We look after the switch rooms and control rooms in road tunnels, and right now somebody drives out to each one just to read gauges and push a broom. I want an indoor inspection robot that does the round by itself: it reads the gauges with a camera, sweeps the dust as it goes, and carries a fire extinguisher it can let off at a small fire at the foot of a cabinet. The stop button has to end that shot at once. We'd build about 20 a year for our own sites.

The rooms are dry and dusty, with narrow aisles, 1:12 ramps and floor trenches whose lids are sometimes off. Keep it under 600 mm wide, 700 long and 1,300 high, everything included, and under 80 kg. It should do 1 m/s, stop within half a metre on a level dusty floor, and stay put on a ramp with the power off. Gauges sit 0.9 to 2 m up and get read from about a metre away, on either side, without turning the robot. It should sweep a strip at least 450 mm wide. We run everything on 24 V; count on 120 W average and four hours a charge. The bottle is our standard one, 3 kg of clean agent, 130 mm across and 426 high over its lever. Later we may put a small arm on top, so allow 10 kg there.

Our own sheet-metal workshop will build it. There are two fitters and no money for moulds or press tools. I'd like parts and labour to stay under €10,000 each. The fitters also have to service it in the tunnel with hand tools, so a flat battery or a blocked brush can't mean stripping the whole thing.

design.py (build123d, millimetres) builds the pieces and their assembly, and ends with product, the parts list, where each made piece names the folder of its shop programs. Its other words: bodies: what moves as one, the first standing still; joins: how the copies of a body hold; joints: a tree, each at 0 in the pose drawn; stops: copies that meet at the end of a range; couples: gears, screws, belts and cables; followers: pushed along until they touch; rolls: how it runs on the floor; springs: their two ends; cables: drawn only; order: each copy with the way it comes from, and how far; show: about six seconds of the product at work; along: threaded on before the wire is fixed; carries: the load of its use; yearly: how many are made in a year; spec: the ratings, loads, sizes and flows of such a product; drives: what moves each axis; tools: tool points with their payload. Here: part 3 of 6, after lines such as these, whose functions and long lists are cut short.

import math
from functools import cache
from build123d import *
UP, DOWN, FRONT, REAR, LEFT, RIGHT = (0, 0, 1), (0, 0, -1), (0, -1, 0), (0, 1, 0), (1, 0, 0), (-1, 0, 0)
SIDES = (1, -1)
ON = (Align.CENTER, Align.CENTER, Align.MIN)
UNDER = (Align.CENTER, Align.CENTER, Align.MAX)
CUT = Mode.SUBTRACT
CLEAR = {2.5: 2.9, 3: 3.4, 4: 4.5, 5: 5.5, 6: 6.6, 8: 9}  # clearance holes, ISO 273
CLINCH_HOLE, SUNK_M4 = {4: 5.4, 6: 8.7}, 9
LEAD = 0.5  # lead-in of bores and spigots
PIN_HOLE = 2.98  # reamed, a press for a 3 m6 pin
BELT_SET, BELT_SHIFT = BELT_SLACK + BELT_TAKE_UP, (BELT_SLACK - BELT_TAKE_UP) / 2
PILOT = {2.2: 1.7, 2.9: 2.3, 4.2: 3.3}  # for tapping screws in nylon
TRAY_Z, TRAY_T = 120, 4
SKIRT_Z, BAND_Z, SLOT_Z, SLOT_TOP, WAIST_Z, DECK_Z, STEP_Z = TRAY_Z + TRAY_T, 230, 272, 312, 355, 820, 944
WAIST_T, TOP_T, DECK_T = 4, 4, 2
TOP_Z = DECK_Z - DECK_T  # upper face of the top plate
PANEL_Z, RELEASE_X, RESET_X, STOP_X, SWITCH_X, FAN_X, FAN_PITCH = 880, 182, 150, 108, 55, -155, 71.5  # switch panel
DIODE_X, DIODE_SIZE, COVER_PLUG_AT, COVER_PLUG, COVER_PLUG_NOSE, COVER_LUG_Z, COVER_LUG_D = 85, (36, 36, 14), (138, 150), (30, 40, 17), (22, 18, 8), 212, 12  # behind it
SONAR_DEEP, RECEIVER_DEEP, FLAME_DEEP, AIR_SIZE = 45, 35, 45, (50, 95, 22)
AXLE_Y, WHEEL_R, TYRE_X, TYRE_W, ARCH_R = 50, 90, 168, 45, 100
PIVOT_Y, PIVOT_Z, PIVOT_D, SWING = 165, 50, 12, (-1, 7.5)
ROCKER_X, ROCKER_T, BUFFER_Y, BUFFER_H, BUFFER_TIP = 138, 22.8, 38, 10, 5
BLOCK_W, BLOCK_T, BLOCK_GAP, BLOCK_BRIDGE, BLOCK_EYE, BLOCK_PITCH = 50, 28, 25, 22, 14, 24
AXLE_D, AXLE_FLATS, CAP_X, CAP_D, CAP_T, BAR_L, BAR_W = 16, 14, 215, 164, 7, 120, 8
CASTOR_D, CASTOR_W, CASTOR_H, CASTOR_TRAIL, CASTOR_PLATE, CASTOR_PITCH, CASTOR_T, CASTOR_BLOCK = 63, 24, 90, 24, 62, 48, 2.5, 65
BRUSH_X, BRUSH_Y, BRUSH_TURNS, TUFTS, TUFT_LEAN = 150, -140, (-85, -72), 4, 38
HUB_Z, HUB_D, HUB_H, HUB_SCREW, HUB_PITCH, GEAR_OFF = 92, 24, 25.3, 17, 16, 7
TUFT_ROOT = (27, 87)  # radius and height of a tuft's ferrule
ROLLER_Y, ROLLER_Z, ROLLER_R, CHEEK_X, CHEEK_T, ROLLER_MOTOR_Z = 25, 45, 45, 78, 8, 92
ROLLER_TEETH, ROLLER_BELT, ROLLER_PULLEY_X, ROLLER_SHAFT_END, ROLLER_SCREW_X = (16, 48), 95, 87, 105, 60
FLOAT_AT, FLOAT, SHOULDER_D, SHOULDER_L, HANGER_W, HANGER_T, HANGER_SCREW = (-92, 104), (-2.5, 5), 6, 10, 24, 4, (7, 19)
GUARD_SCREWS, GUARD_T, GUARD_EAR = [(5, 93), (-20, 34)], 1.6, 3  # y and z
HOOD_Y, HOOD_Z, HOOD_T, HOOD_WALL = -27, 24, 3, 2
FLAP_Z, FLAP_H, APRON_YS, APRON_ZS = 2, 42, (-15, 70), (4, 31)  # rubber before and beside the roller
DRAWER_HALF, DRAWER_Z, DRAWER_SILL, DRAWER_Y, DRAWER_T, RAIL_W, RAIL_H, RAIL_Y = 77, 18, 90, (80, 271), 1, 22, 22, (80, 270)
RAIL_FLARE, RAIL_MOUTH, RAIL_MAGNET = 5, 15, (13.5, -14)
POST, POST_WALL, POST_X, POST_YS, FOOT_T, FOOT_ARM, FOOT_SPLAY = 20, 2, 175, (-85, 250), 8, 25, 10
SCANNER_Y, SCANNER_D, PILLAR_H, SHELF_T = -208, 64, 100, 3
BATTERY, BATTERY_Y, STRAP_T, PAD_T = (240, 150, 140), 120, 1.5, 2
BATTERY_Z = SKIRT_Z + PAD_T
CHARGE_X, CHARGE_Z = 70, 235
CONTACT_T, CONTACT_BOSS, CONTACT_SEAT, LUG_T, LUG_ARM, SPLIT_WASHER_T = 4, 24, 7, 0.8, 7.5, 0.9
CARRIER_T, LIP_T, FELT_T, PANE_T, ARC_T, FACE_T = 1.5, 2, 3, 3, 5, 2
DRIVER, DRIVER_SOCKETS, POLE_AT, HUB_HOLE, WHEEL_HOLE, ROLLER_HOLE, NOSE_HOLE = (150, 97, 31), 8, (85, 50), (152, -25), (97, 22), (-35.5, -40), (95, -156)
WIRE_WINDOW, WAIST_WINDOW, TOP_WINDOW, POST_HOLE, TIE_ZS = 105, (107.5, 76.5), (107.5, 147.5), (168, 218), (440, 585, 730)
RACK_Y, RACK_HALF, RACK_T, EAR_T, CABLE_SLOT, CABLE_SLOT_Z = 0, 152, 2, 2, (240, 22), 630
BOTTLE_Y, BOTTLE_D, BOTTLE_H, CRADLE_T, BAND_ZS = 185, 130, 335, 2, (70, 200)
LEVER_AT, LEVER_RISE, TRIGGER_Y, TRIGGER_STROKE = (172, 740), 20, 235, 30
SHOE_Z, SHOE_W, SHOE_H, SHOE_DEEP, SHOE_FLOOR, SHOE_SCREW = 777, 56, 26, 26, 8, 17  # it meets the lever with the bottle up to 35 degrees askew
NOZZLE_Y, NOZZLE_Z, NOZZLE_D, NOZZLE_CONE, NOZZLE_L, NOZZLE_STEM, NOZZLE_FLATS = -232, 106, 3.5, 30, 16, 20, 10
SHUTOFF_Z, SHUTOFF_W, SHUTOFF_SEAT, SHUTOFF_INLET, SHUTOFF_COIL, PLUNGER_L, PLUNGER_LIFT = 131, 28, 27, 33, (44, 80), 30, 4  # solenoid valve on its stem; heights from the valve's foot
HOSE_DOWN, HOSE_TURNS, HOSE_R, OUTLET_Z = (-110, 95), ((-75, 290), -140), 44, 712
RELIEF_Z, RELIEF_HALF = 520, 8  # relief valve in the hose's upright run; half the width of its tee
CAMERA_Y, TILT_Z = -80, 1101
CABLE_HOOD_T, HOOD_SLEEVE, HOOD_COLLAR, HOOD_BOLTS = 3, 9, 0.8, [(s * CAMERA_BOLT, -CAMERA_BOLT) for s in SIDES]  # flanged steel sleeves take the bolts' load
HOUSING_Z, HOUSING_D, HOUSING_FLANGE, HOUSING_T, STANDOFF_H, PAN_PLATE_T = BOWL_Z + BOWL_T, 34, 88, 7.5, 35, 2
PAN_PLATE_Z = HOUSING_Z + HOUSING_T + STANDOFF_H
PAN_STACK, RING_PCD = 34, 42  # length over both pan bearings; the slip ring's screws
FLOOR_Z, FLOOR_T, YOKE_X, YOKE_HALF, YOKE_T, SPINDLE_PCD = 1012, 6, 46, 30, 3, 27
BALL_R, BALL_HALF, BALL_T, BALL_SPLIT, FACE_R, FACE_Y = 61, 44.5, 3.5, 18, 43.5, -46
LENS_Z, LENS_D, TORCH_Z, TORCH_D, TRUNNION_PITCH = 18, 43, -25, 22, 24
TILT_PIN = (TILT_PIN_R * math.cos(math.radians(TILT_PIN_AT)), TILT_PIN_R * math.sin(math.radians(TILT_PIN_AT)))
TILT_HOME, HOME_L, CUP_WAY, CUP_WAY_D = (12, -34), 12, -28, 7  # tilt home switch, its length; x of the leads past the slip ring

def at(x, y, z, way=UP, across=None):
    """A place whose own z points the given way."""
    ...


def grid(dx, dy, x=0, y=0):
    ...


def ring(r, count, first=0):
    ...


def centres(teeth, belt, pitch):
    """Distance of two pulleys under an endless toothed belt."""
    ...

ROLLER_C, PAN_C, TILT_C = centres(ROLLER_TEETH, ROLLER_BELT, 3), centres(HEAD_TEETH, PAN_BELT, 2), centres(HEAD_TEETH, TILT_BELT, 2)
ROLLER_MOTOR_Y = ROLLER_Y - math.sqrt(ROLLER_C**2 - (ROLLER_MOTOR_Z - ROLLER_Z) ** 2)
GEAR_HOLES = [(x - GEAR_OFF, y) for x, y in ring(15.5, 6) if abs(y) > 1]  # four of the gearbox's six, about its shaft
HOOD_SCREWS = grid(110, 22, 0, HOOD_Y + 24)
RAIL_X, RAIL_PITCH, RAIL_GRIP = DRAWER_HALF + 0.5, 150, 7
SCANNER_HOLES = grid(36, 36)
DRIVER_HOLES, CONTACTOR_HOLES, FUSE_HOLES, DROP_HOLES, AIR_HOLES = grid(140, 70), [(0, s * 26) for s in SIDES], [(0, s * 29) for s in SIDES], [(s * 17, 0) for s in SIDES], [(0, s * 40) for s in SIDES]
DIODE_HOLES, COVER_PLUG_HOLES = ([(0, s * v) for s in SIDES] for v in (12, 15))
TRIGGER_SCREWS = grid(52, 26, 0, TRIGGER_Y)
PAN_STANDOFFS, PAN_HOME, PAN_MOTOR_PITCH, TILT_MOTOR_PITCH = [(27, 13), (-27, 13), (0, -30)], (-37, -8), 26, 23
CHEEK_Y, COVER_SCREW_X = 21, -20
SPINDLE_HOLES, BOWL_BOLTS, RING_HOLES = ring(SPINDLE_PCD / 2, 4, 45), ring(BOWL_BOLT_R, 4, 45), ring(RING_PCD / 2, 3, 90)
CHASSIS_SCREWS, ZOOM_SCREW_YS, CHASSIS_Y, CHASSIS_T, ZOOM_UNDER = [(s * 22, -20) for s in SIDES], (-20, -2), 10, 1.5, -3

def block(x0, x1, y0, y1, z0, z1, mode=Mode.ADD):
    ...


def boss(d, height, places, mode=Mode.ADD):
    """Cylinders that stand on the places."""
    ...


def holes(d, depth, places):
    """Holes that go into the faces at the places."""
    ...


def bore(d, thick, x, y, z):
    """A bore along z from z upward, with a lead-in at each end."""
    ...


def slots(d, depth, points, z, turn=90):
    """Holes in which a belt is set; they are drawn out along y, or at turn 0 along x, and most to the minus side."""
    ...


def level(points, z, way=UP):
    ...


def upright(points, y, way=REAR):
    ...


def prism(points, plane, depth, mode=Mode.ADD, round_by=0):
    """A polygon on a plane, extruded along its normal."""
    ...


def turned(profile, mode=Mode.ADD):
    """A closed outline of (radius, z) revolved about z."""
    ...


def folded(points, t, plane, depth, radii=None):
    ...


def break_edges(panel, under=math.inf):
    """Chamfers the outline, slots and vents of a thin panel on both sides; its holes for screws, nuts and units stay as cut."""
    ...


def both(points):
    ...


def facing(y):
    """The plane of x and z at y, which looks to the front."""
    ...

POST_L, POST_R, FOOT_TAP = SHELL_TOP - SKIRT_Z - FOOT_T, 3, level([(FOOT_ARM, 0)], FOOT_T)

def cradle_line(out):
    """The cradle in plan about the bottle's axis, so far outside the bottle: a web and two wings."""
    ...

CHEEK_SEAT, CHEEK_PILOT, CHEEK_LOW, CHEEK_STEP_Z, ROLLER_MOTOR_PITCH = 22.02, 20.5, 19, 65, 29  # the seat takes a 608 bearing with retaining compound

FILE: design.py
def make_roller_hanger():
    """About the pivot: y is up, z runs outward from the cheek. Its eye is the bearing of a shoulder screw."""
    top, half, play, (x, z) = TRAY_Z - FLOAT_AT[1], HANGER_W / 2, 0.25, HANGER_SCREW
    with BuildPart() as hanger:
        boss(HANGER_W, SHOULDER_L - 2 * play, [(0, 0, play)])
        block(-half, half, 0, top, play, SHOULDER_L - play)
        block(-half, half, top - HANGER_T, top, play, z + 7)
        bore(SHOULDER_D + 0.25, SHOULDER_L - 2 * play, 0, 0, play)
        holes(CLEAR[4], HANGER_T, upright(both([HANGER_SCREW]), top))
    return hanger.part


def make_roller_apron():
    with BuildPart() as apron:
        Box(APRON_YS[1] - APRON_YS[0], APRON_ZS[1] - APRON_ZS[0], LIP_T, align=ON)
    return apron.part


def make_belt_guard():
    """On the left cheek, with the cheek's x and y; only the pulleys' smooth hubs stand through it."""
    motor, roller, deep = (ROLLER_MOTOR_Y + BELT_SHIFT, ROLLER_MOTOR_Z), (ROLLER_Y, ROLLER_Z), 14
    slant = math.degrees(math.atan2(roller[1] - motor[1], roller[0] - motor[0]))
    with BuildPart() as guard:
        with BuildSketch():  # two ears
            SlotArc(Edge.make_line(*GUARD_SCREWS), 13)
        extrude(amount=GUARD_EAR, dir=UP)
        for grow, high, mode in ((GUARD_T, deep + GUARD_T, Mode.ADD), (0, deep, CUT)):
            extrude(Pos(*motor) * Rot(0, 0, slant) * belt_loop(20.5 + grow, 25.2 + grow, math.dist(motor, roller)), amount=high, dir=UP, mode=mode)
        holes(21.5, GUARD_T, level([motor, roller], deep + GUARD_T))
        holes(CLEAR[3], GUARD_EAR, level(GUARD_SCREWS, GUARD_EAR))
    return guard.part


SHAFT_SHOULDER, ROLLER_BEARING_W = CHEEK_X - 1.5, 7
JOURNAL, IDLE_JOURNAL = 8.006 / 2, 7.99 / 2  # for two 608 bearings: 8 k5, pressed; 8 g6, clamped, so that this cheek comes off
IDLE_END = 0.2 - SHAFT_SHOULDER - ROLLER_BEARING_W
SHAFT_PROFILE = [(3.5, IDLE_END), (IDLE_JOURNAL, IDLE_END + 0.5), (IDLE_JOURNAL, -SHAFT_SHOULDER), (5.7, -SHAFT_SHOULDER), (6, 0.3 - SHAFT_SHOULDER), (6, SHAFT_SHOULDER - 0.3), (5.7, SHAFT_SHOULDER), (JOURNAL, SHAFT_SHOULDER),
                 (JOURNAL, ROLLER_SHAFT_END - 0.5), (3.5, ROLLER_SHAFT_END)]
SHAFT_D, SHAFT_TAP, SHAFT_DEEP = 12, at(0, 0, IDLE_END, DOWN), 10
SHAFT_CROSS = upright([(0, s * ROLLER_SCREW_X) for s in SIDES], SHAFT_D / 2)


def make_roller_shaft():
    with BuildPart() as shaft:
        turned([(0, IDLE_END), *SHAFT_PROFILE, (0, ROLLER_SHAFT_END)])
        holes(4, SHAFT_D, SHAFT_CROSS)
        holes(4, SHAFT_DEEP, [SHAFT_TAP])
    return shaft.part


def make_roller_hood():
    """The roller sweeps forward. This scroll leads the dirt up before it, over it and into the drawer; its side walls lap the floating cheeks."""
    x, top, end = CHEEK_X - 0.5, TRAY_Z - HOOD_T, DRAWER_Y[0] - 1
    with BuildPart() as hood:
        for rib in {u for u, _ in HOOD_SCREWS}:
            block(rib - 5.5, rib + 5.5, HOOD_Y + 6, end, ROLLER_Z, TRAY_Z)
        for half, grow, mode in ((x, HOOD_T, Mode.ADD), (x - HOOD_WALL, 0, CUT)):
            with BuildSketch(Plane.YZ):
                with BuildLine():
                    FilletPolyline((HOOD_Y - grow, HOOD_Z), (HOOD_Y - grow, top + grow), (end, top + grow), radius=top + grow - ROLLER_Z)
                    Polyline((end, top + grow), (end, HOOD_Z), (HOOD_Y - grow, HOOD_Z))
                make_face()
            extrude(amount=half, both=True, mode=mode)
        prism([(HOOD_Y + 7, HOOD_Z), (HOOD_Y + 7, 60), (10, 95), (end, 95), (end, HOOD_Z)], Plane.YZ.offset(-x), 2 * x, CUT)
        holes(PILOT[4.2], 10.5, level(HOOD_SCREWS, TRAY_Z))
    return hood.part


def make_hood_flap():
    """It trails: litter and sills bend it back, and it springs down again."""
    with BuildPart() as flap:
        Box(2 * (CHEEK_X - HOOD_WALL - 1), FLAP_H, LIP_T, align=(Align.CENTER, Align.MIN, Align.MAX))
    return flap.part


DRAWER_TOP, DRAWER_FLANGE = TRAY_Z - 0.5, 10


def make_dust_drawer():
    """A channel of 2 litres, which back and front close. Its flanges taper to find the rails."""
    (front, rear), x, t = DRAWER_Y, DRAWER_HALF, DRAWER_T
    half = [(x, DRAWER_Z), (x, DRAWER_TOP - t), (x + DRAWER_FLANGE, DRAWER_TOP - t)]
    with BuildPart() as drawer:
        folded([(-u, v) for u, v in half[::-1]] + half, t, facing(rear - t), rear - front - 2 * t)
        for s in SIDES:
            prism([(s * (x + 3), front + t), (s * (x + DRAWER_FLANGE), front + t), (s * (x + DRAWER_FLANGE), front + RAIL_MOUTH)], Plane.XY.offset(DRAWER_TOP - t), t, CUT)
    return drawer.part


def make_drawer_back(deburred=True):
    """x runs across, y up. Its wings meet the magnets and are the pull."""
    x, wing = DRAWER_HALF, DRAWER_HALF + RAIL_W
    half = [(x, DRAWER_Z), (x, 60), (wing, 70), (wing, DRAWER_TOP)]
    with BuildPart() as back:
        prism(half + [(-u, v) for u, v in half[::-1]], Plane.XY, DRAWER_T, round_by=1.5)
        if deburred:
            break_edges(back.part)
    return back.part


def make_drawer_front(deburred=True):
    """x runs across, y up. The dirt flies in over it."""
    x = DRAWER_HALF
    with BuildPart() as front:
        prism([(x, DRAWER_Z), (x, DRAWER_SILL), (-x, DRAWER_SILL), (-x, DRAWER_Z)], Plane.XY, DRAWER_T, round_by=1.5)
        if deburred:
            break_edges(front.part)
    return front.part


def make_drawer_rail():
    """Its top is z = 0, its inner edge x = 0; the drawer's flange runs between its ledge and the tray. Both ends flare down and outward."""
    end, groove = (RAIL_Y[1] - RAIL_Y[0]) / 2, 1.5
    with BuildPart() as rail:
        Box(RAIL_W, 2 * end, RAIL_H, align=(Align.MIN, Align.CENTER, Align.MAX))
        block(0, DRAWER_FLANGE, -end, end, -groove, 0, CUT)
        chamfer(rail.edges().filter_by(Axis.Y).group_by(Axis.X)[0].sort_by(Axis.Z)[-1], 1.2)
        for s in SIDES:
            mouth = [Wire.make_polygon([(u, s * y, v) for u, v in ((0, 0), (DRAWER_FLANGE + grow, 0), (DRAWER_FLANGE + grow, -groove - grow), (0, -groove - grow))]) for y, grow in ((end - RAIL_MOUTH, 0), (end, RAIL_FLARE))]
            add(Solid.make_loft(mouth, ruled=True), mode=CUT)
            prism([(0, s * (end - RAIL_MOUTH)), (RAIL_FLARE, s * end), (0, s * end)], Plane.XY.offset(-RAIL_H), RAIL_H, CUT)
        places = [(16.5, s * RAIL_PITCH / 2) for s in SIDES]
        holes(CLEAR[4], RAIL_H, level(places, 0))
        holes(8, RAIL_H - RAIL_GRIP, level(places, -RAIL_H, DOWN))
        holes(10.1, 3, [at(RAIL_MAGNET[0], s * end, RAIL_MAGNET[1], (0, s, 0)) for s in SIDES])
    return rail.part


# ---------------------------------------------------------------- camera, inside

HOUSING_H, PAN_SEAT = HOUSING_T + STANDOFF_H, 26.01  # 26 H7: two 6803 bearings slide in, and the pan plate clamps their outer rings
HOUSING_OUTSIDE = [(HOUSING_FLANGE / 2 - 0.5, 0), (HOUSING_FLANGE / 2, 0.5), (HOUSING_FLANGE / 2, HOUSING_T), (HOUSING_D / 2, HOUSING_T), (HOUSING_D / 2, HOUSING_H - 0.5), (HOUSING_D / 2 - 0.5, HOUSING_H)]
HOUSING_INSIDE = [(12, 0), (12, HOUSING_H - PAN_STACK), (PAN_SEAT / 2, HOUSING_H - PAN_STACK), (PAN_SEAT / 2, HOUSING_H - 0.5), (13.5, HOUSING_H)]


def make_pan_housing():
    with BuildPart() as housing:
        turned(HOUSING_OUTSIDE + HOUSING_INSIDE[::-1])
        holes(4, HOUSING_T, level(BOWL_BOLTS, HOUSING_T))
        holes(CUP_WAY_D, HOUSING_T, level([(CUP_WAY, 0)], HOUSING_T))
        holes(3, HOUSING_T, level(PAN_STANDOFFS + RING_HOLES, HOUSING_T))
    return housing.part


SPACER_SIZE, INNER_SPACER_SIZE = (25.8, 23, PAN_STACK - 10), (19.5, 17.1, PAN_STACK - 10)  # a matched pair


def make_bearing_spacer():
    return make_tube(*SPACER_SIZE)


def make_inner_spacer():
    return make_tube(*INNER_SPACER_SIZE)


# The spindle's z is 0 at its shoulder, on the upper bearing
SPINDLE_D, SPINDLE_FLANGE = 17.006, FLOOR_Z - 3 - PAN_PLATE_Z  # 17 k5
SPINDLE_GROOVE = (8.1, -PAN_STACK - 1.1, -PAN_STACK)
SPINDLE_PROFILE = [(8, -PAN_STACK - 3.5), (SPINDLE_D / 2, -PAN_STACK - 3), (SPINDLE_D / 2, 0), (9.5, 0), (9.5, SPINDLE_FLANGE), (17, SPINDLE_FLANGE), (17, SPINDLE_FLANGE + 2),
                   (13.6, SPINDLE_FLANGE + 2), (13.6, SPINDLE_FLANGE + 3), (6.98, SPINDLE_FLANGE + 3), (6.98, SPINDLE_FLANGE + 5.5), (6.5, SPINDLE_FLANGE + 6)]  # the flange's step clears the tilt motor
SPINDLE_RELIEF = [(SPINDLE_D / 2, 5.5 - PAN_STACK), (8.4, 6.5 - PAN_STACK), (8.4, -6.5), (SPINDLE_D / 2, -5.5)]  # between the two seats
SPINDLE_BORE = 8.1


def make_pan_spindle():
    r, z0, z1 = SPINDLE_GROOVE
    with BuildPart() as spindle:
        turned([(SPINDLE_BORE / 2, SPINDLE_PROFILE[0][1]), *SPINDLE_PROFILE[:2], *SPINDLE_RELIEF, *SPINDLE_PROFILE[2:], (SPINDLE_BORE / 2, SPINDLE_PROFILE[-1][1])])
        turned([(r, z0), (9, z0), (9, z1), (r, z1)], CUT)  # DIN 471 groove
        holes(CLEAR[3], 3, level(SPINDLE_HOLES, SPINDLE_FLANGE + 3))
    return spindle.part


def make_pan_plate():
    """It slides on its standoffs, with the motor, to set the belt; these three screws lie outside the pulley."""
    with BuildPart() as plate:
        Cylinder(46, PAN_PLATE_T, align=ON)
        prism([(-19, 30), (19, 30), (19, PAN_C + 18), (-19, PAN_C + 18)], Plane.XY, PAN_PLATE_T, round_by=4)
        holes(23, PAN_PLATE_T, level([(0, BELT_SHIFT)], PAN_PLATE_T))  # its rim keeps the bearings in
        holes(22.3, PAN_PLATE_T, level([(0, PAN_C)], PAN_PLATE_T))
        holes(CLEAR[3], PAN_PLATE_T, level(grid(PAN_MOTOR_PITCH, PAN_MOTOR_PITCH, 0, PAN_C), PAN_PLATE_T))
        slots(CLEAR[3], PAN_PLATE_T, PAN_STANDOFFS, PAN_PLATE_T)
        holes(5, PAN_PLATE_T, level([PAN_HOME], PAN_PLATE_T))
    return plate.part


FLOOR_BORE, MAGNET_HOLE, FLOOR_DEEP = 14, 6.1, 10
FLOOR_TAPS = [at(s * YOKE_X, k * CHEEK_Y, FLOOR_T / 2, (s, 0, 0)) for s in SIDES for k in SIDES] + [at(COVER_SCREW_X, s * YOKE_HALF, FLOOR_T / 2, (0, s, 0)) for s in SIDES]


def make_yoke_floor():
    x, y = YOKE_X, YOKE_HALF
    with BuildPart() as floor:
        prism([(-x, -y), (x, -y), (x, -15), (13, -15), (13, 15), (x, 15), (x, y), (-x, y)], Plane.XY, FLOOR_T)
        fillet([e for e in floor.edges().filter_by(Axis.Z) if abs(e.center().X - 13) < 1], 3.2)
        bore(FLOOR_BORE, FLOOR_T, 0, 0, 0)
        holes(CLEAR[3], FLOOR_T, level(SPINDLE_HOLES, FLOOR_T))
        holes(MAGNET_HOLE, FLOOR_T, level([PAN_HOME], FLOOR_T))
        holes(3, FLOOR_DEEP, FLOOR_TAPS)
    return floor.part


TILT_SEAT_D, TILT_SEAT, CHEEK_HOME = 21.02, at(0, 0, 0, DOWN), at(-TILT_HOME[0], TILT_HOME[1], YOKE_T)  # the seat takes a 6801 bearing with retaining compound
CHEEK_PINS = level(both([TILT_PIN]), YOKE_T)


def make_yoke_cheek():
    """About the tilt axis: x runs fore and aft, y up."""
    r, low, motor = YOKE_HALF - 4, FLOOR_Z - 1.5 - TILT_Z, -TILT_C
    with BuildPart() as cheek:
        with BuildSketch():
            Circle(r)
            with Locations((0, low / 2)):
                Rectangle(2 * r, -low)
        extrude(amount=YOKE_T)
        with Locations(TILT_SEAT):
            CounterSinkHole(TILT_SEAT_D / 2, TILT_SEAT_D / 2 + LEAD, YOKE_T, 90)
        slots(22.3, YOKE_T, [(0, motor)], YOKE_T)
        slots(CLEAR[2.5], YOKE_T, grid(TILT_MOTOR_PITCH, TILT_MOTOR_PITCH, 0, motor), YOKE_T)
        holes(PIN_HOLE, YOKE_T, CHEEK_PINS)
        holes(CLEAR[3], YOKE_T, level(both([(CHEEK_Y, FLOOR_Z + FLOOR_T / 2 - TILT_Z)]), YOKE_T))
        holes(5, YOKE_T, [CHEEK_HOME])
    return cheek.part


TRUNNION_D, TRUNNION_BORE, TRUNNION_ENDS = 12.006, 7, (YOKE_X + 13.5, YOKE_X + 4.5)  # 12 k5
TRUNNION_TAPS = level(both([(TRUNNION_PITCH / 2, 0)]), BALL_HALF - 4)


def trunnion_profile(end):
    """z runs outward from the ball's middle; the journal takes a 6801 bearing."""
    wall, shoulder = BALL_HALF - 4, YOKE_X - 1
    return [(16, wall - 4), (16, wall), (7, wall), (7, shoulder), (TRUNNION_D / 2, shoulder), (TRUNNION_D / 2, end - 0.4), (5.6, end)]


def make_trunnion(end):
    profile = trunnion_profile(end)
    with BuildPart() as trunnion:
        turned([(TRUNNION_BORE / 2, profile[0][1]), *profile, (TRUNNION_BORE / 2, end)])
        holes(3, 4, TRUNNION_TAPS)
    return trunnion.part


def make_drive_trunnion():
    return make_trunnion(TRUNNION_ENDS[0])


def make_cable_trunnion():
    return make_trunnion(TRUNNION_ENDS[1])


def make_camera_chassis():
    top = ZOOM_UNDER
    with BuildPart() as chassis:
        folded([(CHASSIS_Y + CHASSIS_T, -27), (CHASSIS_Y + CHASSIS_T, top), (-27, top)], CHASSIS_T, Plane.YZ.offset(-27), 54)
        holes(CLEAR[3], CHASSIS_T, level([(0, y) for y in ZOOM_SCREW_YS], top) + upright(CHASSIS_SCREWS, CHASSIS_Y + CHASSIS_T))
    return chassis.part


# ---------------------------------------------------------------- standard parts

CAP_HEADS = {3: (5.5, 2.5), 4: (7, 3), 6: (10, 5), 8: (13, 6)}  # ISO 4762: head, key
BUTTON_HEADS = {2.5: (4.7, 1.5, 1.5), 3: (5.7, 1.65, 2), 4: (7.6, 2.2, 2.5), 6: (10.5, 3.3, 4)}  # ISO 7380: head, height, key
SUNK_HEADS = {3: (6.72, 2), 4: (8.96, 2.5), 6: (13.44, 4)}  # ISO 10642: head, key
PAN_HEADS = {2.2: (4.2, 1.8), 2.9: (5.5, 2.4), 4.2: (8, 3.5)}
NUTS = {3: (5.5, 2.4), 4: (7, 3.2), 6: (10, 5.2), 12: (18, 6), 16: (24, 14.8)}  # ISO 4032; M12 is ISO 4035
COLLARS = {6: (4.7, 4, 7), 16: (11.3, 9.6, 19.6)}  # lock nuts, ISO 7040: radii and top of the nylon ring's collar


def hex_prism(flats, z, height, mode=Mode.ADD):
    prism(ring(flats / math.sqrt(3), 6), Plane.XY.offset(z), height, mode)


def shank(d, length):
    return [(0, -length), (0.38 * d, -length), (d / 2, 0.12 * d - length)]


@cache
def make_cap_screw(d, length):
    head, key = CAP_HEADS[d]
    with BuildPart() as screw:
        turned([*shank(d, length), (d / 2, 0), (head / 2, 0), (head / 2, 0.9 * d), (head / 2 - 0.1 * d, d), (0, d)])
        hex_prism(key, 0.45 * d, d, CUT)
    return screw.part


@cache
def make_button_screw(d, length):
    head, high, key = BUTTON_HEADS[d]
    with BuildPart() as screw:
        turned([*shank(d, length), (d / 2, 0), (head / 2, 0), (head / 2, 0.15 * high), (0.41 * head, 0.6 * high), (0.25 * head, high), (0, high)])
        hex_prism(key, 0.35 * high, high, CUT)
    return screw.part


@cache
def make_sunk_screw(d, length):
    head, key = SUNK_HEADS[d]
    with BuildPart() as screw:
        turned([*shank(d, length), (d / 2, (d - head) / 2), (head / 2, 0), (0, 0)])
        hex_prism(key, -0.4 * d, d, CUT)
    return screw.part


@cache
def make_tapping_screw(d, length):
    head, high = PAN_HEADS[d]
    with BuildPart() as screw:
        turned([(0, -length), (0.1 * d, -length), (d / 2, 0.8 * d - length), (d / 2, 0), (head / 2, 0), (head / 2, 0.58 * high), (0.33 * head, high), (0, high)])
        with Locations(at(0, 0, high, UP, LEFT), at(0, 0, high, UP, REAR)):
            Box(0.55 * head, 0.12 * head, high, mode=CUT)
    return screw.part


@cache
def make_set_screw(d, length):
    with BuildPart() as screw:
        turned([*shank(d, length), (d / 2, 0), (0, 0)])
        hex_prism(d / 2, -d / 2, d, CUT)
    return screw.part

def make_shoulder_screw():  # ISO 7379, M5; its shoulder stands on z = 0
    r, top = SHOULDER_D / 2, SHOULDER_L + 4.5
    with BuildPart() as screw:
        turned([*shank(5, 9.5), (2.5, -2.4), (1.93, -2.4), (1.93, 0), (r, 0), (r, SHOULDER_L - 2), (0.94 * r, SHOULDER_L - 2), (0.94 * r, SHOULDER_L), (5, SHOULDER_L), (5, top - 0.4), (4.6, top), (0, top)])
        hex_prism(3, top - 2.4, 3, CUT)
    return screw.part


@cache
def make_nut(d):
    flats, high = NUTS[d]
    with BuildPart() as nut:
        hex_prism(flats, 0, high)
        if d in COLLARS:
            foot, head, top = COLLARS[d]
            turned([(0, high), (foot, high), (head, top), (0, top)])
        holes(d, 2 * high, [(0, 0, 2 * high)])
    return nut.part


@cache
def make_clinch_nut(d):
    outer, high = {4: (7.9, 2), 6: (11, 4)}[d]
    with BuildPart() as nut:
        turned([(d / 2, -0.9), (CLINCH_HOLE[d] / 2, -0.9), (CLINCH_HOLE[d] / 2, 0), (outer / 2, 0), (outer / 2, high), (d / 2, high)])
    return nut.part


@cache
def make_tube(outer, inner, length):
    """Pins, studs, spacers, magnets, glasses and washers."""
    with BuildPart() as tube:
        turned([(inner / 2, 0), (outer / 2, 0), (outer / 2, length), (inner / 2, length)])
    return tube.part


@cache
def make_pillar(d, flats, length, stud):
    with BuildPart() as pillar:
        hex_prism(flats, 0, length)
        boss(d, stud, [at(0, 0, 0, DOWN)])
        holes(d, 10, [(0, 0, length)])
    return pillar.part


@cache
def make_bearing_ring(bore, outer, width, inner_ring, flange_d=0, flange_t=0):
    split = (bore + 0.32 * (outer - bore)) / 2
    with BuildPart() as race:
        if inner_ring:
            turned([(bore / 2, 0), (split, 0), (split, width), (bore / 2, width)])
        else:
            turned([(split + 0.2, 0), (outer / 2, 0), (outer / 2, width), (split + 0.2, width)])
            if flange_d:
                turned([(split + 1, 0), (flange_d / 2, 0), (flange_d / 2, flange_t), (split + 1, flange_t)])
    return race.part


def make_weld_stud():
    with BuildPart() as pin:
        turned([(0, 0), (2.25, 0), (2.25, 1), (1.35, 1), (1.35, 2), (1.5, 2), (1.5, 11.7), (1.2, 12), (0, 12)])
    return pin.part


def make_circlip():  # DIN 471, 17 x 1
    with BuildPart() as clip:
        turned([(8.1, 0), (9.9, 0), (9.9, 1), (8.1, 1)])
        block(0, 12, -1.5, 1.5, 0, 1, CUT)
    return clip.part


def make_pivot_pin():  # ISO 2338
    with BuildPart() as pin:
        Cylinder(PIVOT_D / 2, BLOCK_W, align=ON)
        chamfer(pin.edges().filter_by(GeomType.CIRCLE), 0.1 * PIVOT_D)
    return pin.part


def make_hood_sleeve():
    r = HOOD_SLEEVE / 2
    with BuildPart() as sleeve:
        turned([(3.2, 0), (r, 0), (r, CABLE_HOOD_T), (r + 2, CABLE_HOOD_T), (r + 2, CABLE_HOOD_T + HOOD_COLLAR), (3.2, CABLE_HOOD_T + HOOD_COLLAR)])
    return sleeve.part


def make_contact_lug():  # an angled ring terminal; its barrel stands on +x
    with BuildPart() as lug:
        Cylinder(4, LUG_T, align=ON)
        block(0, LUG_ARM, -1.5, 1.5, 0, LUG_T)
        boss(3.8, 9, [(LUG_ARM, 0, 0)])
        holes(4.3, LUG_T, [(0, 0, LUG_T)])
    return lug.part


def make_cable_tie():  # round a post, and the cables that lie before it
    with BuildPart() as tie:
        with BuildSketch(), Locations((0, -2.7)):
            RectangleRounded(POST + 2.4, POST + 7.8, POST_R + 1.2)
            RectangleRounded(POST, POST + 5.4, POST_R, mode=CUT)
        extrude(amount=4.8)
        block(-POST / 2 - 6, -POST / 2 - 1, -4, 4, -1.5, 6.3)
    return tie.part


def make_pivot_bush():
    with BuildPart() as bush:
        turned([(6.04, -8), (6.7, -8), (7.03, -7.5), (7.03, 0), (10, 0), (10, 1), (6.04, 1)])
    return bush.part


@cache
def make_grommet(hole, panel, long=0):
    """In a round hole, or a slot so long, of a panel that lies under z = 0."""
    with BuildPart() as grommet:
        for grow, z0, z1, mode in ((3, 0, 1.5, Mode.ADD), (0, -panel, 0, Mode.ADD), (1.6, -panel - 1.5, -panel, Mode.ADD), (-4, -panel - 1.5, 1.5, CUT)):
            with BuildSketch(Plane.XY.offset(z0)):
                SlotOverall(long + grow, hole + grow) if long else Circle((hole + grow) / 2)
            extrude(amount=z1 - z0, mode=mode)
    return grommet.part


def make_window_strip():
    with BuildPart() as edging:
        for grow, z0, z1, mode in ((3, -WAIST_T - 1.5, 1.5, Mode.ADD), (-4, -WAIST_T - 1.5, 1.5, CUT)):
            with BuildSketch(Plane.XY.offset(z0)):
                RectangleRounded(WIRE_WINDOW + grow, WIRE_WINDOW + grow, 10 + grow / 2)
            extrude(amount=z1 - z0, mode=mode)
        with BuildSketch():  # the groove for the plate
            Rectangle(2 * WIRE_WINDOW, 2 * WIRE_WINDOW)
            RectangleRounded(WIRE_WINDOW, WIRE_WINDOW, 10, mode=CUT)
        extrude(amount=-WAIST_T, mode=CUT)
    return edging.part


def make_cable_bush(hole, way, length):
    """Glued in along -z, on its flange."""
    with BuildPart() as bush:
        turned([(way / 2, -length), (hole / 2 - 0.3, -length), (hole / 2 - 0.05, 0.5 - length), (hole / 2 - 0.05, 0), (hole / 2 + 1, 0), (hole / 2 + 1, 1), (way / 2 + 0.6, 1), (way / 2, 0.4)])
    return bush.part


def make_buffer():
    with BuildPart() as buffer:
        turned([*shank(4, TRAY_T + 2), (2, 0), (8, 0), (7, BUFFER_H - 1), (BUFFER_TIP, BUFFER_H), (0, BUFFER_H)])
    return buffer.part


# ---------------------------------------------------------------- bought units

WHEEL_SEAT = ROCKER_X + ROCKER_T / 2  # the hub motor's shoulder lies on the rocker; its z runs outward from there
WHEEL_IN, AXLE_IN, AXLE_OUT = TYRE_X - WHEEL_SEAT, 45, CAP_X - WHEEL_SEAT
WHEEL_OUT = WHEEL_IN + TYRE_W
HUB_BEARING_ZS = (WHEEL_IN + 2, WHEEL_OUT - 12)
HUB_CABLE, HUB_GLAND = 9, (-18, 0, 9)  # the cable leaves the axle's shoulder forward


def make_hub_stator():
    with BuildPart() as stator:
        turned([(4, -AXLE_IN), (AXLE_D / 2 - 1, -AXLE_IN), (AXLE_D / 2, 1 - AXLE_IN), (AXLE_D / 2, 0), (13, 0), (13, WHEEL_IN - 1), (12.5, WHEEL_IN - 1), (12.5, WHEEL_IN + 10), (14, WHEEL_IN + 10), (14, WHEEL_IN + 18),
                (42, WHEEL_IN + 18), (42, WHEEL_IN + 10), (60, WHEEL_IN + 10), (60, WHEEL_OUT - 13), (42, WHEEL_OUT - 13), (42, WHEEL_IN + 23), (14, WHEEL_IN + 23), (14, WHEEL_OUT - 13),
                (12.5, WHEEL_OUT - 13), (12.5, WHEEL_OUT - 4), (14, WHEEL_OUT - 4), (14, AXLE_OUT), (4, AXLE_OUT)])
        for s in SIDES:
            block(s * AXLE_FLATS / 2, s * AXLE_D, -AXLE_D, AXLE_D, -AXLE_IN, 0, CUT)
        holes(3, 6, level(both([(10, 0)]), AXLE_OUT))
        boss(HUB_CABLE + 5, 8, [at(*HUB_GLAND, LEFT)])
        holes(HUB_CABLE + 0.4, 6, [at(*HUB_GLAND, RIGHT)])
    return stator.part


def make_hub_brake():  # coil, springs and armature, drawn released
    with BuildPart() as brake:
        turned([(14, WHEEL_IN + 23), (41.5, WHEEL_IN + 23), (41.5, WHEEL_IN + 31.8), (14, WHEEL_IN + 31.8)])
    return brake.part


def make_hub_brake_disc():
    with BuildPart() as disc:
        turned([(26, WHEEL_IN + 32), (41, WHEEL_IN + 32), (41, HUB_BEARING_ZS[1] + 3), (26, HUB_BEARING_ZS[1] + 3)])
    return disc.part


def make_hub_rotor():
    a, b = HUB_BEARING_ZS
    with BuildPart() as rotor:
        turned([(18.5, a), (18.5, a + 7), (24, a + 7), (26, a + 4), (61, a + 4), (61, b + 3), (26, b + 3), (24, b), (18.5, b), (18.5, b + 7), (16, b + 7), (16, WHEEL_OUT - 2), (70, WHEEL_OUT - 2),
                (70, WHEEL_IN + 1), (16, WHEEL_IN + 1), (16, a)])
    return rotor.part


def make_tyre():
    with BuildPart() as tyre:
        turned([(70, WHEEL_IN), (WHEEL_R, WHEEL_IN), (WHEEL_R, WHEEL_OUT), (70, WHEEL_OUT)])
        fillet([e for e in tyre.edges().filter_by(GeomType.CIRCLE) if e.radius > 80], 7)
    return tyre.part


def make_light_bar():
    with BuildPart() as bar:
        Box(BAR_L, BAR_W, 4, align=ON)
        fillet(bar.edges().filter_by(Axis.Z), 2)
    return bar.part


CASTOR_AXLE = at(-CASTOR_TRAIL, 0, CASTOR_D / 2 - CASTOR_H, REAR)  # the plate's top is z = 0; the wheel trails at -x


def make_castor_plate():
    with BuildPart() as plate:
        Box(CASTOR_PLATE, CASTOR_PLATE, CASTOR_T, align=UNDER)
        fillet(plate.edges().filter_by(Axis.Z), 5)
        holes(CLEAR[6], CASTOR_T, level(grid(CASTOR_PITCH, CASTOR_PITCH), 0))
        turned([(0, -CASTOR_T), (16, -CASTOR_T), (20, -6.5), (4, -6.5), (4, -13.2), (6, -13.2), (4, -15), (0, -15)])  # upper race and king pin
    return plate.part


def make_castor_fork():
    top, gap = -10.5, CASTOR_W + 4
    with BuildPart() as fork:
        folded([(gap / 2 + CASTOR_T, -CASTOR_H), (gap / 2 + CASTOR_T, top), (-gap / 2 - CASTOR_T, top), (-gap / 2 - CASTOR_T, -CASTOR_H)], CASTOR_T, Plane.YZ.offset(-CASTOR_D), 2 * CASTOR_D)
        prism([(21, top), (-21, top), (-CASTOR_TRAIL - 9, CASTOR_AXLE.position.Z - 9), (-CASTOR_TRAIL + 6, CASTOR_AXLE.position.Z - 9), (21, top - 10)], facing(gap), 2 * gap, Mode.INTERSECT, 4)
        turned([(0, top), (21, top), (19, -6.6), (0, -6.6)])  # lower race
        holes(8.2, 10, [(0, 0, -6)])
        with Locations(CASTOR_AXLE):
            Cylinder(3, gap + 2 * CASTOR_T)
        for s in SIDES:  # axle bolt and nut
            prism(ring(5.7, 6), Plane((-CASTOR_TRAIL, s * (gap / 2 + CASTOR_T), CASTOR_AXLE.position.Z), z_dir=(0, s, 0)), 4)
    return fork.part


def make_castor_core():
    r, w = CASTOR_D / 2 - 9, CASTOR_W / 2
    with BuildPart() as core:
        turned([(3.1, -w - 1.8), (8, -w - 1.8), (9, 4 - w), (r - 3, 4 - w), (r - 2, -w), (r, -w), (r, w), (r - 2, w), (r - 3, w - 4), (9, w - 4), (8, w + 1.8), (3.1, w + 1.8)])
    return core.part


def make_castor_tyre():
    r, w = CASTOR_D / 2, CASTOR_W / 2
    with BuildPart() as tyre:
        turned([(r - 9, -w), (r, -w), (r, w), (r - 9, w)])
        fillet([e for e in tyre.edges().filter_by(GeomType.CIRCLE) if e.radius > r - 1], 4)
    return tyre.part


FERRULE = (8, 24, 14)


def tuft_place():
    """On a brush's axis: the ferrule's mouth, whose z runs along the bristles and whose x is the radius."""
    lean = math.radians(TUFT_LEAN)
    return at(TUFT_ROOT[0] + FERRULE[2] * math.sin(lean), 0, TUFT_ROOT[1] - FERRULE[2] * math.cos(lean), (math.sin(lean), 0, -math.cos(lean)), (math.cos(lean), 0, math.sin(lean)))


def make_tuft():
    lean, mouth = math.radians(TUFT_LEAN), tuft_place().position.Z
    with BuildPart() as tuft:
        Box(*FERRULE, align=UNDER)
        for row in SIDES:
            for k in range(11):  # each rod is a bundle of bristles, which are 3 longer and bend on the floor
                x, y = row * 7, (k - 5) * 5.6 + row * 1.2
                length = (mouth - 1.1 + x * math.sin(lean)) / math.cos(lean)
                ends = [Wire.make_polygon([(u + p, v + q, z) for p, q in ring(r, 4, 45)]) for u, v, z, r in ((row * 1.8, (k - 5) * 2.1, 0, 1.3), (x, y, length, 2.4))]
                add(Solid.make_loft(ends, ruled=True))
    return tuft.part


def make_gear_motor():  # 37 mm spur gearbox; the shaft points to +z
    with BuildPart() as motor:
        boss(37, 24, [at(-GEAR_OFF, 0, 0, DOWN)])
        boss(34.5, 31, [at(-GEAR_OFF, 0, -24, DOWN)])
        boss(12, 3, [at(-GEAR_OFF, 0, -55, DOWN)])
        boss(12, 6, [(0, 0, 0)])
        holes(6.1, 12, [(0, 0, 6)])
        holes(3, 5, level(GEAR_HOLES, 0))
    return motor.part


@cache
def make_motor_shaft(d, length, flat, inside=5.9):
    with BuildPart() as shaft:
        turned([(0, -inside), (d / 2, -inside), (d / 2, length - 0.4), (d / 2 - 0.4, length), (0, length)])
        block(d / 2 - 0.5, d, -d, d, length - flat, length, CUT)
    return shaft.part


def make_roller_motor():
    with BuildPart() as motor:
        turned([(0, -76), (8, -76), (8, -72), (21, -72), (21, 0), (8.72, 0), (8.72, 4), (3.05, 4), (3.05, -6), (0, -6)])
        holes(4, 6, level(both([(ROLLER_MOTOR_PITCH / 2, 0)]), 0))
    return motor.part


@cache
def make_stepper(side, length, pitch, screw):  # NEMA 11 and 14 faces
    with BuildPart() as motor:
        Box(side, side, length, align=UNDER)
        chamfer(motor.edges().filter_by(Axis.Z), side / 10)
        boss(22, 2, [(0, 0, 0)])
        holes(5.1, 8, [(0, 0, 2)])
        holes(screw, 5, level(grid(pitch, pitch), 0))
    return motor.part


BELT_FORMS = {2: (0.254, 0.376, 0.75, 1.3, 6), 3: (0.381, 0.8, 1.25, 2.1, 9)}  # GT2 and HTD 3M: land, back, groove depth and width, belt width


@cache
def make_pulley(teeth, pitch, bore, hub=0):
    """A toothed pulley from z = 0; the hub, if any, lies beyond it. Its set screw goes in along x.
    A pinion has two flanges; a large pulley has only the first, so that the belt slides on together with the pinion."""
    land, _, deep, wide, belt = BELT_FORMS[pitch]
    r, width = teeth * pitch / (2 * math.pi) - land, belt + 3
    flanges = (0, width - 1) if teeth < 20 else (0,)
    with BuildPart() as pulley:
        outline = [(u * math.cos(a) - v * math.sin(a), u * math.sin(a) + v * math.cos(a)) for a in (2 * math.pi * k / teeth for k in range(teeth))
                   for u, v in ((math.sqrt(r**2 - wide**2 / 4), -wide / 2), (r - deep, -0.36 * wide), (r - deep, 0.36 * wide), (math.sqrt(r**2 - wide**2 / 4), wide / 2))]
        prism(outline, Plane.XY.offset(1), width - len(flanges))
        boss(2 * r + 3.2, 1, [(0, 0, z) for z in flanges])
        if hub:
            boss(min(2 * r + 3.2, 20), hub, [(0, 0, width)])
        holes(bore + 0.02, width + hub, [(0, 0, width + hub)])
        if bore > 15:
            holes(3, width, level(SPINDLE_HOLES, width))
        else:
            boss(3, r + 2, [at(0, 0, width + hub / 2 if hub else width / 2, LEFT)], CUT)
    return pulley.part


def belt_loop(a, b, c):
    """The face within a loop round radius a at the origin and radius b at x = c."""
    sin = (a - b) / c
    cos = math.sqrt(1 - sin**2)
    with BuildSketch(mode=Mode.PRIVATE) as loop:
        with BuildLine():
            ThreePointArc((a * sin, a * cos), (-a, 0), (a * sin, -a * cos))
            ThreePointArc((c + b * sin, b * cos), (c + b, 0), (c + b * sin, -b * cos))
            for s in SIDES:
                Line((a * sin, s * a * cos), (c + b * sin, s * b * cos))
        make_face()
    return loop.sketch


@cache
def make_belt(teeth, count, pitch):
    """An endless belt round a small pulley at the origin and a large one on +x, about z = 0. It is drawn without its teeth"""
    land, back, _, _, width = BELT_FORMS[pitch]
    c, (r1, r2) = centres(teeth, count, pitch), (n * pitch / (2 * math.pi) for n in teeth)
    with BuildPart() as belt:
        for grow, mode in ((back, Mode.ADD), (-land, CUT)):
            extrude(belt_loop(r1 + grow, r2 + grow, c), amount=width / 2, both=True, mode=mode)
    return belt.part


SHELL_R, SHELL_SEAT = 15, 13


def make_roller_brush():  # one half shell with two chevron rows of bristles, along z
    """The bristles are 95 across and bend on the floor; they are drawn at their bent length"""
    half = CHEEK_X - 4
    with BuildPart() as brush:
        Cylinder(SHELL_R, 2 * half)
        block(-SHELL_R, SHELL_R, -SHELL_R, 0.3, -half, half, CUT)
        for s in SIDES:
            row = Face(Wire.make_polygon([(14, -1.5), (ROLLER_R - 0.1, -2.5), (ROLLER_R - 0.1, 2.5), (14, 1.5)]))
            row = Solid.extrude_linear_with_rotation(row, (0, 0, 0), (0, 0, s * (half - 1.5)), s * 40)
            add([Pos(0, 0, s * 0.5) * Rot(0, 0, 90 * k + 10) * row for k in range(2)])
        holes(SHAFT_D, 2 * half, [(0, 0, half)])
        for d, deep in ((CLEAR[4], SHELL_R), (8.5, SHELL_R - SHELL_SEAT)):
            holes(d, deep, [place * Pos(0, 0, SHELL_R - SHAFT_D / 2) for place in SHAFT_CROSS])
    return brush.part


def make_scanner():
    foot, top = SKIRT_Z + PILLAR_H + SHELF_T, SLOT_TOP - 4
    with BuildPart() as scanner:
        turned([(0, 0), (SCANNER_D / 2, 0), (SCANNER_D / 2, SLOT_Z + 5 - foot), (SCANNER_D / 2 - 2, SLOT_Z + 7 - foot), (SCANNER_D / 2 - 3, top - 3 - foot), (SCANNER_D / 2 - 6, top - foot), (0, top - foot)])
        holes(3, 7, level(SCANNER_HOLES, 0, DOWN))
    return scanner.part


def make_case(size, screws, sockets=0, d=4, fins=0, ears=False):
    """A cased unit that stands on z = 0, with tapped holes in its base or plain ones in its ears, cooling fins on top and a row of sockets toward -y."""
    w, h, deep = size
    with BuildPart() as case:
        Box(w, h, deep, align=ON)
        fillet(case.edges().filter_by(Axis.Z), 3)
        if ears:
            Box(*(2 * abs(v) + 14 for v in screws[0]), EAR_T, align=ON)
            holes(CLEAR[d], EAR_T, level(screws, EAR_T))
        elif screws:
            holes(d, min(8, deep - 2), level(screws, 0, DOWN))
        if fins:
            with Locations((0, 0, deep)), GridLocations((w - 12) / fins, 0, fins, 1):
                Box((w - 12) / fins * 0.6, h, 16, mode=CUT)
        if sockets:
            with Locations((0, -h / 2, 0.4 * deep)), GridLocations((w - 8) / sockets, 0, sockets, 1):
                Box(min(15, (w - 8) / sockets - 3), 8, min(12, 0.4 * deep), mode=CUT)
    return case.part


def make_battery():
    with BuildPart() as battery:
        Box(*BATTERY, align=ON)
        fillet(battery.edges().filter_by(Axis.Z), 6)
        boss(18, 10, level(both([POLE_AT]), BATTERY[2]))  # terminals under their caps
        block(CHARGE_X - 18, CHARGE_X + 36, BATTERY[1] / 2, BATTERY[1] / 2 + 6, CHARGE_Z - BATTERY_Z - 12, CHARGE_Z - BATTERY_Z + 12)  # charge port and its fuse
    return battery.part


def make_contactor():
    with BuildPart() as contactor:
        Box(22, 64, 9, align=ON)
        Cylinder(20, 50, align=ON)
        boss(8, 9, level([(0, s * 10) for s in SIDES], 50))
        holes(4, 8, level(CONTACTOR_HOLES, 0, DOWN))
    return contactor.part


def make_main_fuse():
    with BuildPart() as holder:
        Box(26, 70, 28, align=ON)
        fillet(holder.edges().filter_by(Axis.Z), 3)
        boss(12, 8, level([(0, s * 22) for s in SIDES], 28))  # terminals under their caps
        holes(4, 8, level(FUSE_HOLES, 0, DOWN))
    return holder.part


def make_cover_plug():
    with BuildPart() as plug:
        add(make_case(COVER_PLUG, COVER_PLUG_HOLES, d=3))
        with Locations((0, 0, COVER_PLUG[2])):
            Box(*COVER_PLUG_NOSE, align=ON)
        chamfer(plug.edges().group_by(Axis.Z)[-1], 2)
    return plug.part


def make_cover_socket():
    w, h, deep = COVER_PLUG_NOSE
    with BuildPart() as socket:
        add(make_case(COVER_PLUG, COVER_PLUG_HOLES, d=3))
        with Locations((0, 0, COVER_PLUG[2])):
            Box(w + 0.6, h + 0.6, deep, align=UNDER, mode=CUT)
        chamfer(socket.faces().sort_by(Axis.Z)[-1].inner_wires()[0].edges(), 1)
    return socket.part


def make_antenna():
    with BuildPart() as antenna:
        turned([(0, 0), (13, 0), (13, 4), (6, 8), (3.5, 14), (2.6, 33), (0.9, 34), (0.9, 147), (2, 147), (2, 169), (0.9, 170), (0.9, 179), (0, 179)])
        for low in (54, 125):  # two coils of five turns, drawn as rings
            turned([(0, low), *[(r, low + 2.2 * k + z) for k in range(5) for r, z in ((2.3, 0), (3.3, 0.7), (3.3, 1.5))], (2.3, low + 11), (0, low + 11)])
        with Locations((0, 0, 180)):
            Sphere(2)
    return antenna.part


def make_panel_device(thread, collar, head, rise, deep):
    """A button, switch, socket or sensor in a round panel hole: the panel's front is z = 0, its contacts lie behind."""
    with BuildPart() as device:
        turned([(0, -deep), (thread / 2 - 1, -deep), (thread / 2 - 1, -13), (thread / 2, -13), (thread / 2, 0), (collar / 2, 0), (collar / 2, rise / 3), (0.4 * thread, rise / 3), (0.4 * thread, rise / 2),
                (head / 2, rise / 2), (head / 2, 0.8 * rise), (0.3 * head, rise), (0, rise)])
    return device.part


def make_barrel_sensor(thread, deep):  # in a round hole of a panel whose front is z = 0
    r = thread / 2
    with BuildPart() as sensor:
        turned([(0, -deep), (r - 1, -deep), (r - 1, -13), (r, -13), (r, 0), (r + 2, 0), (r + 2, 2), (r - 2, 3), (r - 2, 2), (0, 2)])
    return sensor.part


def make_air_sensor():
    with BuildPart() as sensor:
        add(make_case(AIR_SIZE, AIR_HOLES, d=3))
        with GridLocations(0, 8, 1, 8):
            Box(32, 4, AIR_SIZE[2], align=ON, mode=CUT)
    return sensor.part


@cache
def make_panel_nut(thread, wall=2, high=4):
    with BuildPart() as nut:
        hex_prism(thread + 2 * wall, 0, high)
        holes(thread, high, [(0, 0, high)])
    return nut.part


def make_fan():  # 80 x 25
    """Rotor and frame are drawn as one"""
    with BuildPart() as fan:
        Box(80, 80, 25, align=ON)
        fillet(fan.edges().filter_by(Axis.Z), 4)
        holes(76, 25, [(0, 0, 25)])
        Cylinder(17.5, 24, align=ON)
        for turn in (0, 90):
            Box(78, 4, 3, rotation=(0, 0, turn), align=ON)
        with Locations((0, 0, 14)), PolarLocations(26, 7):
            Box(20, 20, 1.2, rotation=(40, 0, 0))
        holes(4, 10, level(grid(FAN_PITCH, FAN_PITCH), 0, DOWN))
    return fan.part


LEVER_PIVOT = (0, LEVER_AT[0] - BOTTLE_Y, LEVER_AT[1] - WAIST_Z)


def make_bottle():
    r, (_, y, z), outlet = BOTTLE_D / 2, LEVER_PIVOT, OUTLET_Z - WAIST_Z
    with BuildPart() as bottle:
        Cylinder(r, BOTTLE_H, align=ON)
        fillet(bottle.edges().group_by(Axis.Z)[-1], 48)
        fillet(bottle.edges().group_by(Axis.Z)[0], 6)
        boss(30, 10, [(0, 0, BOTTLE_H - 1)])
        block(-11, 11, -19, 16, BOTTLE_H + 8, z - 9)  # valve
        block(-8, 8, y - 5, y + 5, z - 9, z + 4)
        boss(4, 24, [at(-12, y, z, LEFT)])
        block(-10, 10, 16, 80, outlet - 6, outlet - 2)  # carrying handle
        boss(9, 20, [at(0, -19, outlet, FRONT)])  # hose tail, with its bead
        boss(9.8, 2, [at(0, -36, outlet, FRONT)])
        holes(6, 30, [at(0, -39, outlet, FRONT)])
        boss(24, 12, [at(11, 0, outlet, LEFT)])  # gauge
    return bottle.part


def make_valve_lever():  # about its pin, along y
    with BuildPart() as lever:
        block(-10.5, 10.5, -6, 92, 8, 10)
        for s in SIDES:
            prism([(-6, 9), (-6, -5), (6, -5), (92, 5), (92, 9)], Plane.YZ.offset(s * 9.5 - 1), 2)
        holes(4.1, 24, [at(12, 0, 0, LEFT)])
    return lever.part


TRIGGER_TIP = SHOE_Z + SHOE_FLOOR


def make_trigger_case():  # stands on its flange
    with BuildPart() as case:
        Box(64, 38, 8, align=ON)
        fillet(case.edges().filter_by(Axis.Z), 4)
        block(-16, 16, -16, 16, 8, 92)
        block(-16, 16, -50, 16, 92, 114)  # gearbox
        boss(30, 55, [at(0, -33, 92, DOWN)])  # motor
        holes(12.1, 70, [at(0, 0, 0, DOWN)])
        holes(4, 8, level([(x, y - TRIGGER_Y) for x, y in TRIGGER_SCREWS], 8))
    return case.part


def make_trigger_rod():
    with BuildPart() as rod:
        Cylinder(6, TOP_Z + 70 - TRIGGER_TIP, align=ON)
        chamfer(rod.edges().group_by(Axis.Z)[0], LEAD)
        holes(4.3, 12, upright([(0, SHOE_SCREW - SHOE_FLOOR)], 6))
    return rod.part


def make_nozzle():  # an elbow under the tray, which lies at z = 0; it sprays along -y. Its swirl insert is not drawn
    z, mouth = NOZZLE_Z - TRAY_Z, NOZZLE_D / 2 + 3 * math.tan(math.radians(NOZZLE_CONE / 2))
    with BuildPart() as nozzle:
        boss(12, NOZZLE_STEM, [(0, 0, 0)])
        for s in SIDES:
            block(s * NOZZLE_FLATS / 2, s * 6, -6, 6, 0, NOZZLE_STEM, CUT)
        block(-9, 9, -9, 9, z - 8, 0)
        boss(14, NOZZLE_L, [at(0, 0, z, FRONT)])
        holes(6, NOZZLE_STEM - z + 4, [(0, 0, NOZZLE_STEM)])
        add(at(0, -NOZZLE_L, z, REAR) * Solid.revolve(Face(Wire.make_polygon([(u, 0, v) for u, v in ((0, 0), (mouth, 0), (NOZZLE_D / 2, 3), (2.75, 7), (2.75, NOZZLE_L), (0, NOZZLE_L))])), 360, Axis.Z), mode=CUT)
    return nozzle.part


def make_shutoff_valve():  # an angle valve: its union goes on the nozzle's stem, its hose tail points to +y. Its spring is not drawn
    half, (neck, top) = SHUTOFF_W / 2, SHUTOFF_COIL
    with BuildPart() as valve:
        Box(SHUTOFF_W, SHUTOFF_W, neck, align=ON)
        fillet(valve.edges().filter_by(Axis.Z), 3)
        boss(32, top - neck, [(0, 0, neck)])  # coil
        boss(9, 20, [at(0, half, SHUTOFF_INLET, REAR)])  # hose tail, with its bead
        boss(9.8, 2, [at(0, half + 15, SHUTOFF_INLET, REAR)])
        thread, chamber, pole = TRAY_Z + NOZZLE_STEM - SHUTOFF_Z, SHUTOFF_SEAT + 12, SHUTOFF_SEAT + PLUNGER_L + PLUNGER_LIFT
        turned([(0, 0), (6, 0), (6, thread), (3, thread), (3, SHUTOFF_SEAT), (10, SHUTOFF_SEAT), (10, chamber), (5.05, chamber), (5.05, pole), (0, pole)], CUT)
        holes(6, half + 20, [at(0, half + 20, SHUTOFF_INLET, REAR)])
    return valve.part


def make_relief_valve():  # on a tee, whose hose tails point up and down; its knob is pulled to +y. Its seat and spring are not drawn
    half = RELIEF_HALF
    with BuildPart() as valve:
        Box(2 * half, 2 * half, 2 * half)
        for s, way in zip(SIDES, (UP, DOWN)):
            boss(9, 20, [at(0, 0, s * half, way)])  # hose tail, with its bead
            boss(9.8, 2, [at(0, 0, s * (half + 15), way)])
        for d, long, y in ((14, 26, half), (5, 6, half + 26), (16, 4, half + 32)):  # bonnet, stem and knob
            boss(d, long, [at(0, y, 0, REAR)])
        holes(6, 2 * half + 40, [(0, 0, half + 20)])
        boss(5, half + 10, [at(0, 0, 0, REAR)], CUT)
    return valve.part


def make_hose(lower=False):
    """From the bottle to the relief valve, or from there to the shut-off valve."""
    start, (x, y), ((turn, high), low), inlet = BOTTLE_Y - 21, HOSE_DOWN, HOSE_TURNS, SHUTOFF_Z + SHUTOFF_INLET
    if lower:
        points = [(x, y, RELIEF_Z - RELIEF_HALF - 2), (x, y, high), (x, turn, high), (0, low, inlet), (0, NOZZLE_Y + SHUTOFF_W / 2 + 2, inlet)]
    else:
        points = [(0, start, OUTLET_Z), (0, y, OUTLET_Z), (x, y, OUTLET_Z), (x, y, RELIEF_Z + RELIEF_HALF + 2)]
    with BuildPart() as hose:
        with BuildLine() as path:
            FilletPolyline(*points, radius=HOSE_R)
        with BuildSketch(Plane(points[0], z_dir=DOWN if lower else FRONT)):
            Circle(7)
            Circle(4.5, mode=CUT)
        sweep(path=path.wire())
    return hose.part


def make_hose_clip():  # DIN 3017, drawn tight
    with BuildPart() as clip:
        turned([(6.9, 0), (7.6, 0), (7.6, 9), (6.9, 9)])
        block(7.2, 14.5, -6, 6, 0, 9)
        prism(ring(4, 6), Plane((11, 6, 4.5), z_dir=REAR), 5)
    return clip.part


def make_bottle_strap():
    with BuildPart() as strap:
        with BuildSketch():
            for grow, mode in ((1.5, Mode.ADD), (0, CUT)):
                r = BOTTLE_D / 2 + grow
                corners = cradle_line(CRADLE_T + grow)
                (x, y), far = corners[-1], math.hypot(*corners[-1])
                touch = math.atan2(y, x) + math.acos(r / far)
                u, v = r * math.cos(touch), r * math.sin(touch)
                with BuildLine():
                    Polyline((-u, v), *corners, (u, v))
                    ThreePointArc((u, v), (0, r), (-u, v))
                make_face(mode=mode)
        extrude(amount=25)
    return strap.part


HINGE_R, HINGE_L, LEAF_W, LEAF_T = 4, 50, 20, 1.5


def make_hinge_leaf(on_door):  # about the pin; the leaf lies on the panel at y = -HINGE_R
    way, third = (1 if on_door else -1), HINGE_L / 6
    spans = [(-third + 0.1, third - 0.1)] if on_door else [(-HINGE_L / 2, -third), (third, HINGE_L / 2)]
    with BuildPart() as leaf:
        block(way * (HINGE_R + 0.5), way * (HINGE_R + LEAF_W), -HINGE_R, LEAF_T - HINGE_R, -HINGE_L / 2, HINGE_L / 2)
        for z0, z1 in spans:
            boss(2 * HINGE_R, z1 - z0, [(0, 0, z0)])
            block(way * 1.2, way * (HINGE_R + 1), -HINGE_R, LEAF_T - HINGE_R, z0, z1)
        Cylinder(2.05 if on_door else 2, HINGE_L, mode=CUT if on_door else Mode.ADD)
    return leaf.part
